Our dairy and food-lab customers keep losing pH probes to clogging: protein gets in and the readings wander. I want our own glass-bodied combination pH electrode, both half-cells in one shaft, which users top up with reference liquid themselves. Figure on 6,000 a year. It's a mid-priced lab tool, so cost counts, but a steady reading counts more.

It goes into holders and storage caps people already own: shaft 12 mm, 120 mm long under the head, for 12.2 to 12.6 mm holes. Keep the lowest 90 mm clear, and nothing further than 20 mm from the axis when it's closed, because probes hang side by side. The arms are light, so under 40 g without cable. It gets dipped 20 to 60 mm deep at -5 to 90 °C, and liquid must always seep out, never sample in. It should hold at least 3.5 ml, show its level and fill from our 3 mm dropper spout. Opening it shouldn't take over 10 N, and nothing may drop into the food. People wipe it with ethanol, pushing sideways with up to 5 N anywhere from 20 mm above the tip; the type marking has to survive years of that. Caps pull off with up to 10 N. A hand near the head mustn't shift the reading.

The cable is the S7 screw type. Its nut wants a round right-hand thread, 12.4 mm over an 11.3 mm core, two starts at 1.5 mm pitch, and a shoulder 7 mm below the rim to seal against. Its sleeve goes 4.5 mm into a 7.4 mm socket with a 10.5 mm rim (reference); its centre takes a 2 mm pin ending 0.5 mm below the rim (measuring). Expect 20 N on the pin either way and 400 N mm on the nut, on within 1.5 turns. We do glasswork, machining and assembly; suppliers cover mouldings, castings, sheet metal, printing, plating and lab materials.

---

**What dipping and wiping demand**

Heights are from the tip, which is the guard's foot. The sample must cover the liquid contact at a 20 mm dip, and the reference liquid must stand above the sample at 60 mm. Everything that sticks out of the shaft belongs above 90 mm.

The signal is about 59 mV per pH unit at 25 °C, through a glass membrane of very high resistance. The measuring lead therefore needs good insulation and a screen.

The worst wipe is 5 N at 20 mm with the head held.

**Two chambers in one shaft**

A 5.4 mm stem stands inside the 12 mm tube. Its flare, the tube's neck and the membrane bulb are fused in one seal at 11.5 mm. The stem holds pH 7 gel and a chlorided silver coil. The space round it holds the reference liquid.

| Choice | Taken | Rejected, and why |
|---|---|---|
| Liquid contact | three 1 mm porous ceramic pins | one pin: a single clog opens the circuit. A ground sleeve cleans easily, but is a loose piece over the food |
| Reference element | silver chloride packed in a capillary | chlorided wire in the open liquid: dissolved silver reaches the pins directly and blocks them |
| Port closure | stopper on a strap | sliding rubber band: salt dries under it and sticks it to the glass |
| Head | plastic over a brass contact | all brass: 2.0 cm³ × (8.5 − 1.65) g/cm³ adds 14 g, giving 46 g, and the hand then touches the reference lead |
| Seals inside the glass | silicone | epoxy: see "Sealing without bursting the glass" |

**Keeping the flow outward**

The pins sit at 15.3 mm, 120° apart, square to the shoulder. Their tops are at 15.8 mm, so a 20 mm dip covers them.

The port is at 108 mm. Filled to about 5 mm below its lip, the liquid stands at 101 mm. At a 60 mm dip that leaves 41 mm of column: 0.041 × 1,000 × 9.81 ≈ 0.4 kPa outward, taking the liquid as no denser than water. At 20 mm it is 0.8 kPa. The user must open the port to measure, so that air can replace the liquid that leaves, and must top up before the level nears the sample's surface. Since a user can forget to open it, and the flow would then stop, the stopper has a vent: a 1 mm hole, and above it a bought disc of porous PTFE with 10 µm pores. The disc lets air in and holds liquid back up to about 4 × 0.07 × 0.3/0.00001 ≈ 8 kPa, against 1 kPa when the probe is upside down. A drop caught in the hole takes at most 4 × 0.07/0.001 ≈ 0.28 kPa from the column, which leaves 0.1 kPa at a 60 mm dip with the probe full. Whether dried salt or ethanol spoils the disc has to be tested.

The fill is 4.45 ml. Warming by 70 K at about 0.05% per K adds 0.16 ml. The 5 mm below the lip takes 5 × 53 mm² ≈ 0.27 ml.

**How thick the glass must be**

The port is the weak section. With a 1 mm wall the tube's section modulus is 88 mm³, so 5 N × 88 mm / 88 mm³ = 5 MPa, or about 15 MPa at the hole's edge with a concentration of 3. A 0.5 mm wall would give about 26 MPa, too near the strength of ordinary annealed glass.

**A guard round the bulb**

Left bare, the 0.3 mm bulb could break at a knock and drop glass into the food. An open PEEK cage, 11.6 mm across, therefore stands round it. Its foot reaches 1.5 mm below the bulb, and a flat wall beside it stays 5.8 − 3.6 = 2.2 mm away. Four windows of 5.6 × 10 mm let the sample in and the curd out.

Its collar is glued to the shoulder with up to 0.1 mm of silicone and ends 1 mm below the pins. PEEK grows about 0.04 mm/m per K more than glass, so 65 K opens this joint by 4.4 × 65 × 0.00004 ≈ 0.01 mm: silicone follows that, stiff epoxy could tear. Should a cap's whole 10 N pull on the guard, the bond carries 10/60 ≈ 0.17 MPa.

**A stopper that stays on**

The port is 3.5 mm, for the 3 mm spout. The silicone stopper has a hollow 3.9 mm shank with a 0.85 mm wall, which the port squeezes by 0.2 mm. A 4.6 mm bead behind the glass holds it, and a flange stops it outside. The estimated pull is 6.5 N. The vent's disc is locked in a groove level with the flange, where it stiffens neither the bead nor the head that is buttoned through the strap's eye.

An elastomer collar above the port carries the strap. Its loop reaches 17.3 mm from the axis.

**Sealing without bursting the glass**

Epoxy grows about 0.05 mm/m per K more than glass, or 0.33% over 65 K. Held in the stem's bore it could press with 3,000 × 0.0033/(1 − 0.35) ≈ 15 MPa, and 15 × 2.1/0.6 = 52.5 MPa of hoop tension would break the stem. Soft silicone goes there instead, 6 mm deep, with air below for it to swell into. It also covers the rims by 0.5 mm, so the epoxy poured above stays out of the glass.

**A head that takes the cable's loads**

The brass outer contact has the 7.4 mm socket and the 10.5 mm rim. A copper sleeve soldered to its skirt screens the lead inside the head. The housing is moulded round both and carries the thread.

- **Nut:** it meets an O-ring on the shoulder. With 20% squeeze it travels (5 − 1.44)/3 = 1.2 turns.
- **Push on the pin:** a collar passes it to the PTFE insulator, at 20 N / 4.7 mm² ≈ 4 MPa; PTFE bears about 7 MPa briefly.
- **Pull on the pin:** a groove in the potting takes it, at 20 N / 2.0 mm² = 10 MPa, against about 100 MPa for cast epoxy in compression.
- **Torque, if the user holds the glass:** it crosses the 2 mm of cement inside the housing's bore, at 400/(2π × 6.5² × 2) ≈ 0.75 MPa, close to the 1 MPa or so of a poor epoxy bond to PPS.
- **Between the leads:** the reference wire and the pin are 1.4 mm apart, in epoxy.

**Pieces and how they are made**

| Piece | Material | Process and what it asks |
|---|---|---|
| Outer tube, stem | soda-lime glass | glass lathe, annealed; even walls, gentle shoulder, drilled holes square to the face |
| Capillary | soda-lime glass | drawn tube, cut; one section |
| Measuring and reference wires | fine silver | wire bending; 0.5 mm bends on 0.3 mm wire |
| Label | polyester film | die cut and curled; narrower than the bore's girth |
| Annulus and stem seals | silicone | dispensed and cured; open top |
| Potting, head cement | cast epoxy | dispensed; potting needs a fill hole and a vent |
| Shield | copper | cut from thin tube |
| Outer contact | brass C360, nickel | turned, plated |
| Centre pin | brass C360, gold | turned, plated |
| Insulator | PTFE | turned, two holes drilled |
| Guard | PEEK | turned, four windows milled; no burrs to catch curd |
| Housing | PPS-GF40 | injection moulded round its inserts; split along the axis for the thread |
| Tether | TPE | injection moulded flat |
| Port plug | silicone | compression moulded; the bead and the grooves for the eye and the vent are undercuts that the soft rubber must strip over |

At 6,000 a year, only the housing, tether and plug get moulds of their own. The other pieces need little tooling.

Bought: the membrane bulb, porous ceramics, porous PTFE vent, gel, silver chloride, fibre wad, reference liquid and an 11 × 1.8 O-ring in FKM. The bulb's expansion must match the stem's.

**Order of assembly**

1. Fuse the stem into the tube, glaze in the pins, anneal, then fuse on the bulb. Once it is cool, glue on the guard, keeping the silicone off the pins and the bulb.
2. Slide in the label. Lower the coil, dose the gel and seal the stem.
3. Build the capillary: the frit, then silver chloride and wad round the wire, then liquid. Hang it behind the stem and seal the annulus.
4. Solder the shield to the outer contact and mould the housing round them.
5. Lower the head onto the silicone. Solder the reference wire through the open socket, then cement the head.
6. Press the pin into the insulator, thread the measuring lead through it, press both home, solder the tip and pot.
7. Fit the O-ring, tether and plug, and press the vent into the plug. Fill, soak and test.

**Check against the brief**

| Target | Verdict |
|---|---|
| Shaft 12 × 120 mm | met: 120 mm from the guard's foot to the head, with the stopper, strap and cement on the top 15 mm |
| Lowest 90 mm clear | met: 104.8 mm |
| Within 20 mm of the axis, closed | met: 17.3 mm |
| Under 40 g | met: about 32 g |
| Dip 20 to 60 mm, outward flow | met only when filled and with the port open: 0.4 kPa at 60 mm; to be tested with the port shut, when the vent leaves at least 0.1 kPa with the probe full, unless salt or ethanol spoils it. With the level under about 89 mm, a drop in the vent's hole can stop the flow at 60 mm, so the hole must be widened |
| −5 to 90 °C | to be tested |
| 3.5 ml, visible level, 3 mm spout | met: 4.45 ml, clear wall and label, 3.5 mm port |
| Opens within 10 N | to be tested; 6.5 N estimated |
| Nothing drops off | plug tethered, vent locked in its groove, guard glued; pulls to be tested; missed if the bulb breaks, since splinters can fall through the guard into the food |
| 5 N sideways | to be tested; about 15 MPa at the port |
| Marking lasts | to be tested; the label is behind the glass, but in the reference liquid. The type isn't on it in the model yet, and needs an ink that lasts there |
| Cap pull 10 N | met in the cement: 0.12 MPa, against about 1 MPa; to be tested in the guard's bond, which carries up to 0.17 MPa |
| S7 fit, 1.5 turns | met: 1.2 turns |
| 20 N on the pin, 400 N mm | pin met by the sums above; torque to be tested with the glass held, and if the cement slips, its 2 mm must be lengthened |
| Hand near the head | to be tested |
| Mid price | not costed; parts and labour must be added up before release |
| No clogging, steady reading | to be tested in milk; if it clogs or drifts, the pins must be larger or more porous |

Still open:

- About 21 mm of the measuring lead, between the liquid and the shield, has no screen, and more as the level falls. If a hand shifts the reading, the screen must reach further down.
- Soda-lime glass insulates less well when hot, so leakage through the stem needs a test at 90 °C. If it shows, the stem needs a more resistive glass.

Trade-offs I accept:

- The capillary hangs from its top with 0.25 mm of play each side, so it can rattle.
- The glued head can't be repaired, and the probe isn't for autoclaves or ultrasonic baths.

How well the guard protects the bulb, whether curd rinses out of it and whether its bond lasts in hot samples have to be tested. Since splinters can still fall through, either the guard must be changed to catch them, or the buyer must agree to instructions that allow only samples that are thrown away. That choice is still open.

I'm holding the release until the guard and the vent have passed their tests and the other open points are settled.

design.py (build123d, millimetres) builds the pieces and their assembly, and ends with product, the parts list, where each made piece names the folder of its shop programs. Its other words: bodies: what moves as one, the first standing still; joins: how the copies of a body hold; joints: a tree, each at 0 in the pose drawn; holds_by: the pair that keeps a setting, or hand, or load; loose: taken away before the rest moves; flexible: thin and springy; stops: copies that meet at the end of a range; order: each copy with the way it comes from, and how far; show: about six seconds of the product at work; stands: false if it is held, hung or bolted down; set: formed after fitting; slings: cloth or cord fast to two bodies; in_place: wound, tied or threaded where it sits; yearly: how many are made in a year; spec: the ratings, loads, sizes and flows of such a product; turn: leaves its place by turning; fills: oil, gas, sand, potting or vacuum in a vessel, not drawn.

FILE: design.py
"""Refillable combination pH electrode with a glass shaft and an S7 screw head. The tip, which is the guard's foot, is at z = 0; the fill port faces -y."""

from math import asin, ceil, cos, degrees, radians, sin, sqrt, tan

from build123d import *


# Glass body
SHAFT_D, SHAFT_L = 12, 120  # electrode 12 x 120, for holders of 12.2 to 12.6
TUBE_WALL, TUBE_TOP = 1, 135
SHOULDER_Z, NECK_D = 21, 7.5
BULB_D, BULB_Z, BULB_L = 7.2, 1.5, 11.5  # from BULB_Z, clear of the guard's foot, up to the seam at BULB_L
BULB_WALL, BULB_SEAM = 0.3, 2
STEM_D, STEM_BORE = 5.4, 4.2
FLARE_D, FLARE_L, THROAT_D, TROUGH_H = 6.4, 3, 5.6, 0.6
PORT_Z = 108
PORT_D = 3.5
JUNCTIONS, JUNCTION_D, JUNCTION_L, JUNCTION_Z = 3, 1, 1.3, 15.3
GLAZE = 0.1  # play of a junction in its hole
LABEL_Z, LABEL_L = 41, 60
LABEL_T, LABEL_WRAP, LABEL_SPRING = 0.1, 250, 0.02
GUARD_D, GUARD_WALL, GUARD_SEAT, GUARD_TOP = 11.6, 1.2, 11.8, 13.8  # ends below the junctions
GUARD_LAND, GUARD_GAP = 0.3, 0.1  # the gap takes the silicone
WINDOW_W, WINDOW_L, WINDOW_R, WINDOW_Z = 5.6, 10, 1, 1.5

# Half-cells
BUFFER_D, BUFFER_TOP = 3.8, 41  # the gel wets the stem's bore, and is drawn just clear of it
WIRE_D, COIL_D, COIL_PITCH, COIL_TURNS, COIL_Z = 0.3, 3.6, 4.4, 26, 3
WIRE_BEND = 0.5
CAPILLARY_D, CAPILLARY_BORE, CAPILLARY_Z = 1.8, 1, 22
FRIT_D, FRIT_L, PACK_L, WAD_D, WAD_L, WIRE_IN_PACK = 0.8, 3, 14, 1.2, 4, 12
CRANK_Z, CRANK_ANGLE, TAB_L = TUBE_TOP + 0.8, 45, 3.5  # the reference lead steps in to the outer contact's bore
SEAL_L, CAPILLARY_SEAL_L, CUSHION = 6, 2, 0.5  # short, so that warm silicone can swell downward

# Head
HEAD_D, HEAD_L, HEAD_EDGE = 16, 22.5, 0.4
SPIGOT_D, SPIGOT_L, SPIGOT_EDGE = 11.3, 6, 0.3  # core of the thread and seat of the O-ring: the cable nut clears it down to the shoulder
THREAD_D, THREAD_PITCH, THREAD_STARTS = 12.4, 1.5, 2  # S7 screw head: a round right-hand thread
THREAD_Z, THREAD_TOP, RIDGE_W, RIDGE_R, FLANK = 1.5, 5, 1.1, 0.3, 30
RING_BORE, RING_CORD, RING_SQUEEZE = 11, 1.8, 0.2
RIM_D, RIM_L, RIM_EDGE = 10.5, 1, 0.5
BEAD_D, BEAD_L = 12.4, 1.5  # the cement that shows under the head
HEAD_BORE, HEAD_ROOF, DRAFT = 13, 1.5, 0.5
SHIELD_D, SHIELD_WALL, CEMENT_L, SOLDER_GAP = 12.7, 0.2, 2, 0.05
SLEEVE_D, FLANGE_L = 9, 1
SOCKET_D, SOCKET_DEPTH, STEP_BORE = 7.4, 8, 6  # takes the S7 cable plug's outer contact
INSULATOR_L, FILL_D, FILL_R = 3, 1, 2.4
PIN_D, PIN_SUNK, PIN_COLLAR_D, PIN_COLLAR_L = 2, 0.5, 3.5, 0.6  # takes the S7 cable plug's socket
TAIL_D, TAIL_L, ANCHOR_D, ANCHOR_L, GROOVE_D, GROOVE_W = 2.5, 5.5, 2.4, 1, 1.8, 1.1
PIN_BORE, PIN_BORE_L, PIN_EYE, FUNNEL_D, PIN_EDGE, DRILL_POINT = 1, 8, 0.5, 1.7, 0.5, 0.3
PRESS, PIN_PRESS, EDGE, LEAD_IN = 0.06, 0.02, 0.2, 0.4

# Port closure
COLLAR_D, COLLAR_H, COLLAR_EDGE, COLLAR_Z = 15, 1.6, 0.7, 117.5
COLLAR_BORE = 11.3  # as moulded, before it is stretched over the shaft
STRAP_W, STRAP_T, LOOP_R, LOOP_ANGLE, LOOP_RISE = 2.5, 0.8, 3, 60, 2.3
EYE_D, EYE_T = 6.4, 1.2
PLUG_HEAD_D, PLUG_HEAD_L, PLUG_BORE, PLUG_EDGE = 4.7, 1.6, 2.2, 0.3
PLUG_D, PLUG_L, PLUG_TIP_D, PLUG_LEAD, PLUG_DEPTH = 3.9, 2.8, 3, 1.2, 5.8
PLUG_BEAD_D, PLUG_BEAD_RAMP = 4.6, 0.2
PLUG_FLANGE_D, PLUG_FLANGE_L, EYE_BORE = 6, 1.2, 3.5
VENT_D, VENT_L, VENT_Z, VENT_SEAT_D, VENT_HOLE = 2.6, 1, 0.1, 2.4, 1  # level with the flange, which stays unsqueezed
PLUG_PULL, PLUG_SWING = 6, 90

# Worked out
SHAFT_R, TUBE_BORE = SHAFT_D / 2, SHAFT_D - 2 * TUBE_WALL
FLARE_Z, FLARE_BORE = BULB_L + FLARE_L, FLARE_D - STEM_D + STEM_BORE
THROAT_Z = BULB_L + FLARE_L * (FLARE_D - THROAT_D) / (FLARE_D - STEM_D)
SHOULDER_R = ((SHOULDER_Z - BULB_L) ** 2 + (SHAFT_R - NECK_D / 2) ** 2) / (SHAFT_D - NECK_D)
JUNCTION_TILT = degrees(asin((SHOULDER_Z - JUNCTION_Z) / SHOULDER_R))
JUNCTION_R = SHAFT_R - SHOULDER_R * (1 - cos(radians(JUNCTION_TILT)))
COIL_TOP = COIL_Z + COIL_TURNS * COIL_PITCH
HOOK_ANGLE = 90 + degrees(asin(WIRE_BEND / (COIL_D / 2 - WIRE_BEND)))  # the coil's end turns in until it points at the axis
HOOK_L = sqrt(COIL_D**2 / 4 - COIL_D * WIRE_BEND) - WIRE_BEND
CAPILLARY_Y, CAPILLARY_L = (STEM_D + TUBE_BORE) / 4, TUBE_TOP - CAPILLARY_Z
REFERENCE_Z, REFERENCE_L = FRIT_L + PACK_L - WIRE_IN_PACK, CRANK_Z - CAPILLARY_Z - FRIT_L - PACK_L + WIRE_IN_PACK
SHIELD_BORE, THREAD_LEAD = SHIELD_D - 2 * SHIELD_WALL, THREAD_STARTS * THREAD_PITCH
SKIRT_D, TAB_Y = SHIELD_BORE - 2 * SOLDER_GAP, (STEP_BORE - WIRE_D) / 2 - SOLDER_GAP
CRANK_L = (CAPILLARY_Y - TAB_Y - 2 * WIRE_BEND * (1 - cos(radians(CRANK_ANGLE)))) / sin(radians(CRANK_ANGLE))
HEAD_Z = SHAFT_L + HEAD_L

# Heights in the head, from its shoulder
RIM_TOP, SHIELD_TOP, SHIELD_Z = SPIGOT_L + RIM_L, -HEAD_ROOF - FLANGE_L, CEMENT_L - HEAD_L
SEAT_Z, STEP_Z = TUBE_TOP + CUSHION - HEAD_Z, RIM_TOP - SOCKET_DEPTH
CONE_TOP, PIN_SEAT = SEAT_Z + (TUBE_BORE - STEP_BORE) / 2, STEP_Z + INSULATOR_L
PIN_Z, PIN_TOP = PIN_SEAT - TAIL_L, RIM_TOP - PIN_SUNK
FUNNEL_TOP = PIN_Z + (FUNNEL_D - PIN_BORE) / 2
FILL_HOLES = [(FILL_R, 0), (-FILL_R, 0)]

# Each junction stands square to the shoulder, its z pointing inward; two face the front, one the back
JUNCTION_PLACES = [Rot(0, 0, 90 + k * 360 / JUNCTIONS) * Pos(JUNCTION_R, 0, JUNCTION_Z) * Rot(0, JUNCTION_TILT - 90, 0) for k in range(JUNCTIONS)]
PORT = Plane((0, -SHAFT_R, PORT_Z), x_dir=(1, 0, 0), z_dir=(0, -1, 0))
EYE = Plane((0, -SHAFT_R - PLUG_FLANGE_L, PORT_Z - COLLAR_Z), x_dir=PORT.x_dir, z_dir=PORT.z_dir)  # from the collar's centre
HEAD, CARTRIDGE, MOUTH = Pos(0, 0, HEAD_Z), Pos(0, CAPILLARY_Y, CAPILLARY_Z), Pos(0, 0, TUBE_TOP)


def sleeve(d, bore, low, high):
    """An upright tube; a rod if the bore is 0."""
    with BuildPart() as part:
        with BuildSketch(Plane.XY.offset(low)):
            Circle(d / 2)
            if bore:
                Circle(bore / 2, mode=Mode.SUBTRACT)
        extrude(amount=high - low)
    return part.part


def neck_inside():
    """The inside of the shoulder in (r, z), and the round trough in which it meets the stem."""
    r, drop = SHOULDER_R - TUBE_WALL, SHOULDER_Z - THROAT_Z - TROUGH_H
    with BuildLine(mode=Mode.PRIVATE):
        wall = JernArc((TUBE_BORE / 2, SHOULDER_Z), (0, -1), r, -degrees(asin(drop / r)))
        trough = TangentArc(wall @ 1, (THROAT_D / 2, THROAT_Z), tangent=wall % 1)
    return wall, trough


def make_outer_tube():
    """Necked at the tip, with the fill port and the seats of the junctions."""
    inside = neck_inside()
    with BuildPart() as tube:
        with BuildSketch(Plane.XZ):
            with BuildLine():
                Polyline((SHAFT_R, SHOULDER_Z), (SHAFT_R, TUBE_TOP), (TUBE_BORE / 2, TUBE_TOP), (TUBE_BORE / 2, SHOULDER_Z))
                add(inside)
                Polyline((THROAT_D / 2, THROAT_Z), (FLARE_D / 2, BULB_L), (NECK_D / 2, BULB_L))
                TangentArc((SHAFT_R, SHOULDER_Z), (NECK_D / 2, BULB_L), tangent=(0, -1))
            make_face()
        revolve(axis=Axis.Z)
        with Locations(PORT):
            Cylinder(PORT_D / 2, 4 * TUBE_WALL, mode=Mode.SUBTRACT)
        with Locations(*JUNCTION_PLACES):
            Cylinder((JUNCTION_D + GLAZE) / 2, 4 * TUBE_WALL, mode=Mode.SUBTRACT)
    return tube.part


def make_stem():
    """Inner tube. Its flare is fused into the neck and shuts the reference chamber."""
    with BuildPart() as stem:
        with BuildSketch(Plane.XZ):
            Polygon((FLARE_D / 2, BULB_L), (STEM_D / 2, FLARE_Z), (STEM_D / 2, TUBE_TOP), (STEM_BORE / 2, TUBE_TOP),
                    (STEM_BORE / 2, FLARE_Z), (FLARE_BORE / 2, BULB_L), align=None)
        revolve(axis=Axis.Z)
    return stem.part


def bulb_room():
    """The inside of the membrane, whose wall thickens toward the seam."""
    r = BULB_D / 2 - BULB_WALL
    with BuildPart() as room:
        with BuildSketch(Plane.XZ):
            with BuildLine():
                Polyline((r, BULB_Z + BULB_D / 2), (r, BULB_L - BULB_SEAM), (FLARE_BORE / 2, BULB_L), (0, BULB_L), (0, BULB_Z + BULB_WALL))
                TangentArc((0, BULB_Z + BULB_WALL), (r, BULB_Z + BULB_D / 2), tangent=(1, 0))
            make_face()
        revolve(axis=Axis.Z)
    return room.part


def make_membrane():
    """Bulb of lithium pH glass, a special melt that is bought ready blown."""
    r = BULB_D / 2
    with BuildPart() as bulb:
        with BuildSketch(Plane.XZ):
            with BuildLine():
                TangentArc((0, BULB_Z), (r, BULB_Z + r), tangent=(1, 0))
                Line((r, BULB_Z + r), (r, BULB_L - BULB_SEAM))
                TangentArc((r, BULB_L - BULB_SEAM), (NECK_D / 2, BULB_L), tangent=(0, 1))
                Polyline((NECK_D / 2, BULB_L), (0, BULB_L), (0, BULB_Z))
            make_face()
        revolve(axis=Axis.Z)
        add(bulb_room(), mode=Mode.SUBTRACT)
    return bulb.part


def make_junction():
    return sleeve(JUNCTION_D, 0, 0, JUNCTION_L)


def shoulder_r(z):
    return SHAFT_R - SHOULDER_R + sqrt(SHOULDER_R**2 - (SHOULDER_Z - z) ** 2)


def make_guard():
    """Open cage round the bulb. Its collar is glued to the shoulder and slopes off below the junctions, so that curd finds no ledge."""
    r, bore = GUARD_D / 2, GUARD_D / 2 - GUARD_WALL
    seat, top = shoulder_r(GUARD_SEAT) + GUARD_GAP, shoulder_r(GUARD_TOP) + GUARD_GAP
    with BuildPart() as guard:
        with BuildSketch(Plane.XZ):
            Polygon((bore, 0), (r - LEAD_IN, 0), (r, LEAD_IN), (r, GUARD_TOP - (r - top - GUARD_LAND)), (top + GUARD_LAND, GUARD_TOP),
                    (top, GUARD_TOP), (seat, GUARD_SEAT), (bore, GUARD_SEAT), align=None)
        revolve(axis=Axis.Z)
        for plane in (Plane.XZ, Plane.YZ):
            with BuildSketch(plane):
                with Locations((0, WINDOW_Z + WINDOW_L / 2)):
                    RectangleRounded(WINDOW_W, WINDOW_L, WINDOW_R)
            extrude(amount=SHAFT_D, both=True, mode=Mode.SUBTRACT)
    return guard.part


def make_label():
    """Clear film that springs open against the tube's bore, its gap toward the capillary."""
    with BuildPart() as label:
        with BuildSketch(Plane.XZ.rotated((0, 0, -90 - LABEL_WRAP / 2))):
            with Locations((TUBE_BORE / 2 + LABEL_SPRING, LABEL_Z)):
                Rectangle(LABEL_T, LABEL_L, align=(Align.MAX, Align.MIN))
        revolve(axis=Axis.Z, revolution_arc=LABEL_WRAP)
    return label.part


def coil_turn():
    """The centre line of the coil's lowest turn, which starts at -x."""
    return Pos(0, 0, COIL_Z) * Rot(0, 0, 180) * Edge.make_helix(COIL_PITCH, COIL_PITCH, COIL_D / 2)


def wire_along(path):
    with BuildPart() as wire:
        with BuildSketch(Plane(path @ 0, z_dir=path % 0)):
            Circle(WIRE_D / 2)
        sweep(path=path)
    return wire.part


def make_measuring_wire():
    """An open coil that centres itself in the stem, and a straight lead up the axis into the pin."""
    # After coiling, the end that stands in the buffer is chlorided in a bath; that skin of AgCl is left off
    turn, corner, inward = coil_turn(), Vector(0, 0, COIL_TOP), Vector(0, -1, 0).rotate(Axis.Z, HOOK_ANGLE)
    with BuildLine() as path:
        add([Pos(0, 0, k * COIL_PITCH) * turn for k in range(COIL_TURNS)])
        hook = Spline((-COIL_D / 2, 0, COIL_TOP), corner - inward * (HOOK_L + WIRE_BEND), tangents=(turn % 1, inward))
        leg = Line(hook @ 1, corner - inward * WIRE_BEND)
        bend = TangentArc(leg @ 1, (0, 0, COIL_TOP + WIRE_BEND), tangent=inward)
        Line(bend @ 1, (0, 0, HEAD_Z + PIN_TOP))
    return wire_along(path.wire())


def make_buffer():
    """Blue pH 7 gel in the bulb and the lower stem, round the coil."""
    turn = wire_along(coil_turn())
    with BuildPart() as gel:
        add([bulb_room(), sleeve(BUFFER_D, 0, BULB_L, BUFFER_TOP)])
        for k in range(ceil((BUFFER_TOP + WIRE_D - COIL_Z) / COIL_PITCH)):
            add(Pos(0, 0, k * COIL_PITCH) * turn, mode=Mode.SUBTRACT)
    return gel.part


def make_capillary():
    """Holds the reference element behind the stem, and keeps its silver ions from the junctions."""
    return sleeve(CAPILLARY_D, CAPILLARY_BORE, 0, CAPILLARY_L)


def make_capillary_frit():
    return sleeve(FRIT_D, 0, 0, FRIT_L)


def make_reference_wire():
    with BuildLine(Plane.YZ) as path:
        lead = PolarLine((0, REFERENCE_Z), REFERENCE_L, 90)
        inward = JernArc(lead @ 1, lead % 1, WIRE_BEND, CRANK_ANGLE)
        crank = PolarLine(inward @ 1, CRANK_L, 90 + CRANK_ANGLE)
        up = JernArc(crank @ 1, crank % 1, WIRE_BEND, -CRANK_ANGLE)
        PolarLine(up @ 1, TAB_L, 90)
    return wire_along(path.wire())


def make_chloride_pack():
    """Silver chloride, tamped round the end of the reference wire."""
    with BuildPart() as pack:
        add(sleeve(CAPILLARY_BORE, 0, FRIT_L, FRIT_L + PACK_L))
        add(sleeve(WIRE_D, 0, REFERENCE_Z, FRIT_L + PACK_L), mode=Mode.SUBTRACT)
    return pack.part


def make_wad():
    """Keeps the granules down when the electrode is laid flat or flicked."""
    return sleeve(WAD_D, WIRE_D, FRIT_L + PACK_L, FRIT_L + PACK_L + WAD_L)


def make_stem_seal():
    return sleeve(STEM_BORE, WIRE_D, -SEAL_L, 0)


def make_annulus_seal():
    """Shuts the reference chamber, plugs the capillary and covers all three rims: the head seats on this cushion, and no potting gets past it."""
    with BuildPart() as seal:
        add([sleeve(TUBE_BORE, STEM_D, -SEAL_L, 0), sleeve(SHAFT_D, WIRE_D, 0, CUSHION)])
        with Locations((0, CAPILLARY_Y)):
            add(sleeve(CAPILLARY_D, 0, -SEAL_L, 0), mode=Mode.SUBTRACT)
            add(sleeve(CAPILLARY_BORE, 0, -CAPILLARY_SEAL_L, 0))
            add(sleeve(WIRE_D, 0, -SEAL_L, CUSHION), mode=Mode.SUBTRACT)
    return seal.part


def make_potting():
    """Epoxy that fills the outer contact behind the insulator. It covers both leads and locks the pin by its groove."""
    inserts = [make_centre_pin(), sleeve(PIN_BORE, 0, FUNNEL_TOP, STEP_Z), HEAD.inverse() * CARTRIDGE * make_reference_wire()]
    with BuildPart() as potting:
        with BuildSketch(Plane.XZ):
            Polygon((WIRE_D / 2, SEAT_Z), (TUBE_BORE / 2, SEAT_Z), (STEP_BORE / 2, CONE_TOP), (STEP_BORE / 2, STEP_Z), (WIRE_D / 2, STEP_Z), align=None)
        revolve(axis=Axis.Z)
        with Locations(*FILL_HOLES):
            add(sleeve(FILL_D, 0, STEP_Z, PIN_SEAT))
        for insert in inserts:
            add(insert, mode=Mode.SUBTRACT)
    return potting.part


def make_shield():
    return sleeve(SHIELD_D, SHIELD_BORE, SHIELD_Z, SHIELD_TOP)


def head_bore_r(z):
    return HEAD_BORE / 2 + (SHIELD_Z - z) * tan(radians(DRAFT))


def thread_ridges():
    """They stand on the spigot and run out at 45 degrees at both ends, so that the nut meets nothing but the O-ring."""
    core, height, slope = SPIGOT_D / 2, (THREAD_D - SPIGOT_D) / 2, tan(radians(FLANK))
    crest, foot = RIDGE_W / 2 - height * slope, RIDGE_W / 2 + EDGE * slope
    with BuildPart() as ridge:
        with BuildSketch(Plane.XZ) as section:
            Polygon((core - EDGE, -foot), (THREAD_D / 2, -crest), (THREAD_D / 2, crest), (core - EDGE, foot), align=None)
            fillet(section.vertices().group_by(Axis.X)[-1], RIDGE_R)
        sweep(path=Edge.make_helix(THREAD_LEAD, SPIGOT_L, core), is_frenet=True)
    with BuildPart() as ridges:
        for k in range(THREAD_STARTS):
            add(Pos(0, 0, THREAD_Z - THREAD_PITCH / 2) * Rot(0, 0, 360 * k / THREAD_STARTS) * ridge.part)
        with BuildSketch(Plane.XZ):
            Polygon((core - 1, THREAD_Z - 1), (core + 1, THREAD_Z + 1), (core + 1, THREAD_TOP - 1), (core - 1, THREAD_TOP + 1), align=None)
        revolve(axis=Axis.Z, mode=Mode.INTERSECT)
    return ridges.part


def make_housing():
    """Grip, O-ring seat and S7 thread, moulded round the outer contact and its shield."""
    ridges = thread_ridges()
    with BuildPart() as housing:
        with BuildSketch(Plane.XZ) as half:
            Polygon((head_bore_r(-HEAD_L), -HEAD_L), (HEAD_D / 2, -HEAD_L), (HEAD_D / 2, 0), (SPIGOT_D / 2, 0), (SPIGOT_D / 2, SPIGOT_L),
                    (SLEEVE_D / 2, SPIGOT_L), (SLEEVE_D / 2, -HEAD_ROOF), (SHIELD_D / 2, -HEAD_ROOF), (SHIELD_D / 2, SHIELD_Z),
                    (HEAD_BORE / 2, SHIELD_Z), align=None)
            fillet(half.vertices().group_by(Axis.X)[-1], HEAD_EDGE)
            fillet(half.vertices().filter_by_position(Axis.X, SPIGOT_D / 2 - EDGE, SPIGOT_D / 2 + EDGE), SPIGOT_EDGE)
        revolve(axis=Axis.Z)
        add(ridges)
    return housing.part


def make_head_cement():
    """Dark epoxy in the mouth of the housing, with a bead on the glass."""
    with BuildPart() as cement:
        with BuildSketch(Plane.XZ):
            Polygon((SHAFT_R, -HEAD_L - BEAD_L), (BEAD_D / 2, -HEAD_L - BEAD_L), (head_bore_r(-HEAD_L), -HEAD_L), (HEAD_BORE / 2, SHIELD_Z),
                    (SHAFT_R, SHIELD_Z), align=None)
        revolve(axis=Axis.Z)
    return cement.part


def make_outer_contact():
    """Rim and socket for the cable plug. Its skirt carries the shield and seats on the shaft's end; its cone leads both wires up the bore."""
    skirt, socket = SKIRT_D / 2, SOCKET_D / 2
    with BuildPart() as contact:
        with BuildSketch(Plane.XZ) as half:
            Polygon((TUBE_BORE / 2, SEAT_Z), (skirt - EDGE, SEAT_Z), (skirt, SEAT_Z + EDGE), (skirt, SHIELD_TOP), (SHIELD_D / 2, SHIELD_TOP),
                    (SHIELD_D / 2, -HEAD_ROOF), (SLEEVE_D / 2, -HEAD_ROOF), (SLEEVE_D / 2, SPIGOT_L), (RIM_D / 2, SPIGOT_L), (RIM_D / 2, RIM_TOP),
                    (socket + LEAD_IN, RIM_TOP), (socket, RIM_TOP - LEAD_IN), (socket, STEP_Z), (STEP_BORE / 2, STEP_Z), (STEP_BORE / 2, CONE_TOP), align=None)
            fillet(half.vertices().group_by(Axis.Y)[-1].sort_by(Axis.X)[-1], RIM_EDGE)
        revolve(axis=Axis.Z)
    return contact.part


def make_insulator():
    """Held between the outer contact's step and the pin's collar. The potting goes in by one small hole until it shows in the other."""
    seat, bore = (SOCKET_D + PRESS) / 2, TAIL_D / 2
    with BuildPart() as insulator:
        with BuildSketch(Plane.XZ):
            Polygon((bore, STEP_Z), (seat - EDGE, STEP_Z), (seat, STEP_Z + EDGE), (seat, PIN_SEAT), (bore, PIN_SEAT), align=None)
        revolve(axis=Axis.Z)
        with Locations(*FILL_HOLES):
            Hole(FILL_D / 2)
    return insulator.part


def make_centre_pin():
    """Hollow: the measuring lead is threaded through it and soldered at the tip. The collar takes the plug's push, the potted anchor its pull."""
    r, tail, anchor, collar_top = PIN_D / 2, (TAIL_D + PIN_PRESS) / 2, ANCHOR_D / 2, PIN_SEAT + PIN_COLLAR_L
    groove_z, groove_top, bore_top = PIN_Z + ANCHOR_L, PIN_Z + ANCHOR_L + GROOVE_W, PIN_Z + PIN_BORE_L
    with BuildPart() as pin:
        with BuildSketch(Plane.XZ) as half:
            Polygon((FUNNEL_D / 2, PIN_Z), (anchor, PIN_Z), (anchor, groove_z), (GROOVE_D / 2, groove_z), (GROOVE_D / 2, groove_top),
                    (anchor, groove_top), (tail, groove_top + LEAD_IN), (tail, PIN_SEAT), (PIN_COLLAR_D / 2, PIN_SEAT), (PIN_COLLAR_D / 2, collar_top),
                    (r, collar_top), (r, PIN_TOP), (PIN_EYE / 2, PIN_TOP), (PIN_EYE / 2, bore_top + (PIN_BORE - PIN_EYE) * DRILL_POINT),
                    (PIN_BORE / 2, bore_top), (PIN_BORE / 2, FUNNEL_TOP), align=None)
            fillet(half.vertices().group_by(Axis.Y)[-1].sort_by(Axis.X)[-1], PIN_EDGE)
        revolve(axis=Axis.Z)
    return pin.part


def make_o_ring():
    """As it sits, stretched on the spigot."""
    with BuildPart() as ring:
        Torus((SPIGOT_D + RING_CORD) / 2, RING_CORD / 2)
    return ring.part


def collar_ring():
    with BuildPart() as collar:
        with BuildSketch(Plane.XZ) as section:
            with Locations((COLLAR_BORE / 2, 0)):
                Rectangle((COLLAR_D - COLLAR_BORE) / 2, COLLAR_H, align=(Align.MIN, Align.CENTER))
            fillet(section.vertices().group_by(Axis.X)[-1], COLLAR_EDGE)
        revolve(axis=Axis.Z)
    return collar.part


def strap_line():
    """The middle of the strap in (y, z): out of the collar, over the loop and down into the eye."""
    with BuildLine() as line:
        root = Line((COLLAR_EDGE - COLLAR_D / 2, 0), (-COLLAR_D / 2, 0))
        up = JernArc(root @ 1, root % 1, LOOP_R, -LOOP_ANGLE)
        rise = PolarLine(up @ 1, LOOP_RISE, direction=up % 1)
        loop = JernArc(rise @ 1, rise % 1, LOOP_R, 90 + 2 * LOOP_ANGLE)
        run = (EYE.origin.Y - EYE_T / 2 - (loop @ 1).X - LOOP_R * (1 - cos(radians(LOOP_ANGLE)))) / sin(radians(LOOP_ANGLE))
        back = PolarLine(loop @ 1, run, direction=loop % 1)
        JernArc(back @ 1, back % 1, LOOP_R, -LOOP_ANGLE)
    return line.wire()


def make_tether():
    """Collar, strap and eye in one. It is moulded flat, so the strap springs out and holds the pulled plug clear of the port."""
    middle = strap_line()
    with BuildPart() as tether:
        add(collar_ring())
        with BuildSketch(Plane.YZ):
            with BuildLine():
                add(middle)
                offset(amount=STRAP_T / 2, side=Side.BOTH)
            make_face()
        extrude(amount=STRAP_W / 2, both=True)
        with BuildSketch(EYE):
            Circle(EYE_D / 2)
            Circle(EYE_BORE / 2, mode=Mode.SUBTRACT)
        extrude(amount=EYE_T)
    return tether.part


def make_port_plug():
    """Its shank is squeezed in the port, its flange and bead hold the glass between them, and its groove takes the eye. Air comes in through the vent and the hole in the floor."""
    r, bead, head_z = PLUG_D / 2, PLUG_BEAD_D / 2, PLUG_FLANGE_L + EYE_T
    top = head_z + PLUG_HEAD_L
    with BuildPart() as plug:
        with BuildSketch(Plane.XZ) as half:
            Polygon((VENT_HOLE / 2, -PLUG_L), (PLUG_TIP_D / 2, -PLUG_L), (bead, PLUG_LEAD - PLUG_L), (bead, -TUBE_WALL - PLUG_BEAD_RAMP),
                    (r, -TUBE_WALL), (r, 0), (PLUG_FLANGE_D / 2, 0),
                    (PLUG_FLANGE_D / 2, PLUG_FLANGE_L), (EYE_BORE / 2, PLUG_FLANGE_L), (EYE_BORE / 2, head_z), (PLUG_HEAD_D / 2, head_z),
                    (PLUG_HEAD_D / 2, top), (PLUG_BORE / 2, top), (PLUG_BORE / 2, VENT_Z + VENT_L), (VENT_SEAT_D / 2, VENT_Z + VENT_L),
                    (VENT_SEAT_D / 2, VENT_Z), (PLUG_BORE / 2, VENT_Z), (PLUG_BORE / 2, top - PLUG_DEPTH), (VENT_HOLE / 2, top - PLUG_DEPTH), align=None)
            fillet(half.vertices().group_by(Axis.Y)[-1], PLUG_EDGE)
        revolve(axis=Axis.Z)
    return plug.part


def make_vent():
    """Porous disc that lets air into the shut electrode and holds the liquid."""
    return sleeve(VENT_D, 0, VENT_Z, VENT_Z + VENT_L)


if __name__ == "__main__":
    junction = make_junction()
    assembly = Compound(children=[
        Location() * make_outer_tube(),  # Outer tube-1
        Location() * make_stem(),  # Stem-1
        Location() * make_membrane(),  # Membrane-1
        *[place * junction for place in JUNCTION_PLACES],  # Junction
        Location() * make_guard(),  # Guard-1
        Location() * make_label(),  # Label-1
        Location() * make_measuring_wire(),  # Measuring wire-1
        Location() * make_buffer(),  # Buffer gel-1
        CARTRIDGE * make_capillary(),  # Capillary-1
        CARTRIDGE * make_capillary_frit(),  # Capillary frit-1
        CARTRIDGE * make_reference_wire(),  # Reference wire-1
        CARTRIDGE * make_chloride_pack(),  # Chloride pack-1
        CARTRIDGE * make_wad(),  # Wad-1
        MOUTH * make_annulus_seal(),  # Annulus seal-1
        MOUTH * make_stem_seal(),  # Stem seal-1
        HEAD * make_potting(),  # Potting-1
        HEAD * make_shield(),  # Shield-1
        HEAD * make_housing(),  # Housing-1
        HEAD * make_head_cement(),  # Head cement-1
        HEAD * make_outer_contact(),  # Outer contact-1
        HEAD * make_insulator(),  # Insulator-1
        HEAD * make_centre_pin(),  # Centre pin-1
        HEAD * Pos(0, 0, RING_CORD / 2) * make_o_ring(),  # O-ring-1
        Pos(0, 0, COLLAR_Z) * make_tether(),  # Tether-1
        Location(PORT) * make_port_plug(),  # Port plug-1
        Location(PORT) * make_vent(),  # Vent-1
    ])

UP, DOWN, FRONT = [0, 0, 1], [0, 0, -1], [0, -1, 0]
ELECTROLYTE = "water with glycerin and KCl"
NUT_MEETS, NUT_TIGHT = (round(360 * (THREAD_TOP - RING_CORD * left) / THREAD_LEAD) for left in (1, 1 - RING_SQUEEZE))
HEAD_GRIP = [0, 0, SHAFT_L + HEAD_L / 2]
PLUG_TOP = list(PORT.offset(PLUG_FLANGE_L + EYE_T + PLUG_HEAD_L).origin)

product = {
    "name": "Combination pH electrode",
    "yearly": 6000,
    "pieces": {
        "Outer tube": {"folder": "outer_tube", "material": "soda-lime glass", "finish": "clear"},
        "Stem": {"folder": "stem", "material": "soda-lime glass", "finish": "clear"},
        "Membrane": {"bought": "pH electrode bulb 7.2 x 10", "material": "lithium pH glass", "finish": "#0010b0 glass", "grams": 0.2},
        "Junction": {"bought": "porous ceramic frit 1 x 1.3", "material": "ceramic Al2O3", "finish": "#d8d5cc ceramic"},
        "Guard": {"folder": "guard", "material": "PEEK", "finish": "#b8a584 plastic"},
        "Label": {"folder": "label", "material": "polyester film", "finish": "clear", "flexible": True},
        "Measuring wire": {"folder": "measuring_wire", "material": "fine silver", "finish": "#4c4c50 silver"},
        "Buffer gel": {"bought": "pH 7 buffer gel with KCl, 0.6 ml", "material": "aqueous gel", "finish": "#0062d0 translucent gel", "grams": 0.6},
        "Capillary": {"folder": "capillary", "material": "soda-lime glass", "finish": "clear"},
        "Capillary frit": {"bought": "porous ceramic frit 0.8 x 3", "material": "ceramic Al2O3", "finish": "#d8d5cc ceramic"},
        "Reference wire": {"folder": "reference_wire", "material": "fine silver", "finish": "silver"},
        "Chloride pack": {"bought": "silver chloride granules, 0.04 g", "material": "AgCl granules", "finish": "#8a8785 matt", "grams": 0.04},
        "Wad": {"bought": "glass fibre felt wad 1.2 x 4", "material": "felt", "finish": "white felt"},
        "Annulus seal": {"folder": "annulus_seal", "material": "silicone", "finish": "black rubber"},
        "Stem seal": {"folder": "stem_seal", "material": "silicone", "finish": "black rubber"},
        "Potting": {"folder": "potting", "material": "cast epoxy", "finish": "black plastic"},
        "Shield": {"folder": "shield", "material": "copper", "finish": "copper"},
        "Housing": {"folder": "housing", "material": "PPS-GF40", "finish": "#173f73 plastic"},
        "Head cement": {"folder": "head_cement", "material": "cast epoxy", "finish": "black plastic"},
        "Outer contact": {"folder": "outer_contact", "material": "brass C360", "finish": "nickel"},
        "Insulator": {"folder": "insulator", "material": "PTFE", "finish": "white plastic"},
        "Centre pin": {"folder": "centre_pin", "material": "brass C360", "finish": "gold"},
        "O-ring": {"bought": f"ORING {RING_BORE}x{RING_CORD}", "material": "rubber FKM", "finish": "black rubber"},
        "Tether": {"folder": "tether", "material": "TPE", "finish": "#0a3cc4 plastic", "set": True},  # bent elastically after fitting
        "Port plug": {"folder": "port_plug", "material": "silicone", "finish": "#d5d5e0 rubber"},
        "Vent": {"bought": "porous PTFE disc 2.6 x 1, 10 um pores", "material": "PTFE", "finish": "white plastic"},
    },
    "bodies": {"electrode": ["Outer tube-1"], "plug": ["Port plug-1", "Vent-1"]},
    "joins": [
        # Fused in the flame. Port and rims are fire-polished and the body annealed before the bulb goes on
        ["Stem-1", "Outer tube-1", "weld"], ["Membrane-1", "Stem-1", "weld"], ["Membrane-1", "Outer tube-1", "weld"],
        # The frits are fused in with a glaze and hold no adhesive
        *[[f"Junction-{k + 1}", "Outer tube-1", "glue"] for k in range(JUNCTIONS)], ["Capillary frit-1", "Capillary-1", "glue"],
        ["Wad-1", "Capillary-1", "press"],  # soft fibre, squeezed in
        ["Stem seal-1", "Stem-1", "glue"], ["Stem seal-1", "Measuring wire-1", "glue"],
        *[["Annulus seal-1", f"{piece}-1", "glue"] for piece in ("Outer tube", "Stem", "Capillary")],
        ["Shield-1", "Outer contact-1", "solder"],  # a lap on the skirt in high-melting solder, made before the housing is moulded
        ["Housing-1", "Outer contact-1", "overmould"], ["Housing-1", "Shield-1", "overmould"],
        ["Reference wire-1", "Outer contact-1", "solder"],  # through the open socket, and washed
        ["Centre pin-1", "Insulator-1", "press"], ["Insulator-1", "Outer contact-1", "press"], ["Measuring wire-1", "Centre pin-1", "solder"],
        *[["Potting-1", f"{piece}-1", "glue"] for piece in ("Outer contact", "Centre pin", "Reference wire", "Measuring wire")],
        ["Shield-1", "Outer tube-1", "glue"],  # the head cement runs on into this gap
        ["Head cement-1", "Housing-1", "glue"], ["Head cement-1", "Outer tube-1", "glue"],
        ["Label-1", "Outer tube-1", "press"],  # flat film that is curled to go in, and holds by springing open
        ["Tether-1", "Outer tube-1", "press"],  # the collar is stretched on
        ["Guard-1", "Outer tube-1", "glue"],  # silicone, which follows the plastic as it warms
        ["Vent-1", "Port plug-1", "press"],  # snapped into its groove
    ],
    "joints": [{"name": "port", "type": "turn-slide", "on": "electrode", "moves": "plug", "at": [0, -COLLAR_D / 2, COLLAR_Z],
                "axis": FRONT, "about": [-1, 0, 0], "range": {"slide": [0, PLUG_PULL], "turn": [0, PLUG_SWING]},
                "loose": True, "holds_by": ["Port plug-1", "Outer tube-1"]}],
    "stops": [{"joint": "port.slide", "at": 0, "between": ["Port plug-1", "Outer tube-1"]}],
    "slings": [["Tether-1", "electrode", "plug"]],  # a springy elastomer strap
    "fills": [{"in": "Outer tube-1", "of": ELECTROLYTE, "litres": 0.00445},  # ends 5 mm under the port's lip, with room to swell
              {"in": "Capillary-1", "of": ELECTROLYTE, "litres": 0.00006}],  # drawn up through frit and pack to just under the mouth, before that is sealed
    "order": [
        {"put": ["Outer tube-1"]},
        {"put": ["Stem-1"], "from": DOWN, "travel": 130},
        *[{"put": [f"Junction-{k + 1}"], "from": list(-Plane(place).z_dir), "travel": 5} for k, place in enumerate(JUNCTION_PLACES)],
        {"put": ["Membrane-1"], "from": DOWN, "travel": 10},
        {"put": ["Guard-1"], "from": DOWN, "travel": 20},
        {"put": ["Label-1"], "from": UP, "travel": 100},
        {"put": ["Measuring wire-1"], "from": UP, "travel": 140},
        {"put": ["Buffer gel-1"], "in_place": "poured"},
        {"put": ["Stem seal-1"], "in_place": "poured"},
        {"group": "cartridge", "steps": [
            {"put": ["Capillary-1"]},
            {"put": ["Capillary frit-1"], "from": DOWN, "travel": 6},
            {"put": ["Chloride pack-1"], "from": UP, "travel": 115},
            {"put": ["Wad-1"], "from": UP, "travel": 115},
            {"put": ["Reference wire-1"], "from": UP, "travel": 115}]},
        {"put": ["@cartridge"], "from": UP, "travel": 130},
        {"put": ["Annulus seal-1"], "in_place": "poured"},
        {"group": "head", "steps": [
            {"put": ["Outer contact-1"]},
            {"put": ["Shield-1"], "from": DOWN, "travel": 6},
            {"put": ["Housing-1"], "from": DOWN, "travel": 30}]},
        {"put": ["@head"], "from": UP, "travel": 32},  # dry, down to its seat, with both leads in the open bore
        {"put": ["Head cement-1"], "in_place": "poured"},
        {"group": "contact", "steps": [
            {"put": ["Insulator-1"]},
            {"put": ["Centre pin-1"], "from": UP, "travel": 8}]},
        {"put": ["@contact"], "from": UP, "travel": 12},  # the lead is threaded in sight, at the socket's mouth
        {"put": ["Potting-1"], "in_place": "poured"},
        {"put": ["O-ring-1"], "from": UP, "travel": 10},
        {"put": ["Tether-1"], "from": DOWN, "travel": 125},
        {"put": ["Port plug-1"], "from": FRONT, "travel": PLUG_PULL},  # its head is first buttoned through the eye from behind
        {"put": ["Vent-1"], "from": FRONT, "travel": 6},  # pushed down the plug's bore while the flange rests on the glass
    ],
    "show": [{"move": {"port.slide": PLUG_PULL}, "seconds": 1.5}, {"move": {"port.turn": PLUG_SWING}, "seconds": 1.5},
             {"move": {"port.turn": 0}, "seconds": 1.5}, {"move": {"port.slide": 0}, "seconds": 1.5}],
    "stands": False,
    "spec": {
        "size": [HEAD_D, None, HEAD_Z + RIM_TOP], "grams": 32, "range_c": [-10, 100],
        "mates": [["Outer tube-1", "electrode 12"]],
        "wetted": ["Outer tube-1", "Membrane-1", "Guard-1", *[f"Junction-{k + 1}" for k in range(JUNCTIONS)]], "meets": ["water", "ethanol"],
        # The electrolyte's way, from the port to a junction's inner face; from there it seeps through the pores
        "flows": [{"of": "water", "bar": 0.01, "in": list(PORT.origin), "out": list(Plane(JUNCTION_PLACES[0]).offset(JUNCTION_L + LEAD_IN).origin),
                   "open": {"port.slide": PLUG_PULL}, "shut": {"port.slide": 0}, "bore": JUNCTION_D}],
        "acts": [
            {"act": "lift", "mate": "bench", "grip": "Housing-1", "at": HEAD_GRIP, "by": ["weight"],
             "curve": [[0, 0], [1, 0.3], [100, 0.3]], "source": "worked"},
            {"act": "storage cap off", "mate": "storage cap", "from": 0, "to": 25, "grip": "Housing-1", "at": HEAD_GRIP,
             "by": ["the cap's lip on the shaft", "suction"], "curve": [[0, 0], [0.5, 8], [8, 6], [12, 0.3], [25, 0.3]], "source": "estimated"},
            {"act": "cable plug screw on", "mate": "S7 cable plug", "from": 0, "to": NUT_TIGHT, "grip": "Housing-1", "at": HEAD_GRIP,
             "by": ["thread friction", "the plug's contacts", "the plug's nut on the O-ring"], "curve": [[0, 10], [NUT_MEETS, 20], [NUT_TIGHT, 300]], "source": "estimated"},
            {"act": "set in holder", "mate": "electrode 12 hole", "from": 0, "to": 100, "grip": "Housing-1", "at": HEAD_GRIP, "by": ["weight"],
             "curve": [[0, -0.3], [99, -0.3], [100, 0]], "source": "worked"},
            {"act": "port plug open", "joint": "port.slide", "from": 0, "to": PLUG_PULL, "grip": "Port plug-1", "at": PLUG_TOP, "hold": "Housing-1",
             "by": [["Port plug-1", "Outer tube-1"]], "curve": [[0, 0], [0.05, 5], [0.25, 6.5], [0.6, 3.8], [0.9, 0.4], [2, 0.1], [PLUG_PULL, 0.1]], "source": "worked"},
            {"act": "port plug close", "joint": "port.slide", "from": PLUG_PULL, "to": 0, "grip": "Port plug-1", "at": PLUG_TOP, "hold": "Housing-1",
             "by": [["Port plug-1", "Outer tube-1"]], "curve": [[PLUG_PULL, 0], [2.2, 0.1], [1.3, 5.3], [0.6, 2.1], [0.1, 0.5], [0, 5]], "source": "worked"},
        ],
    },
}
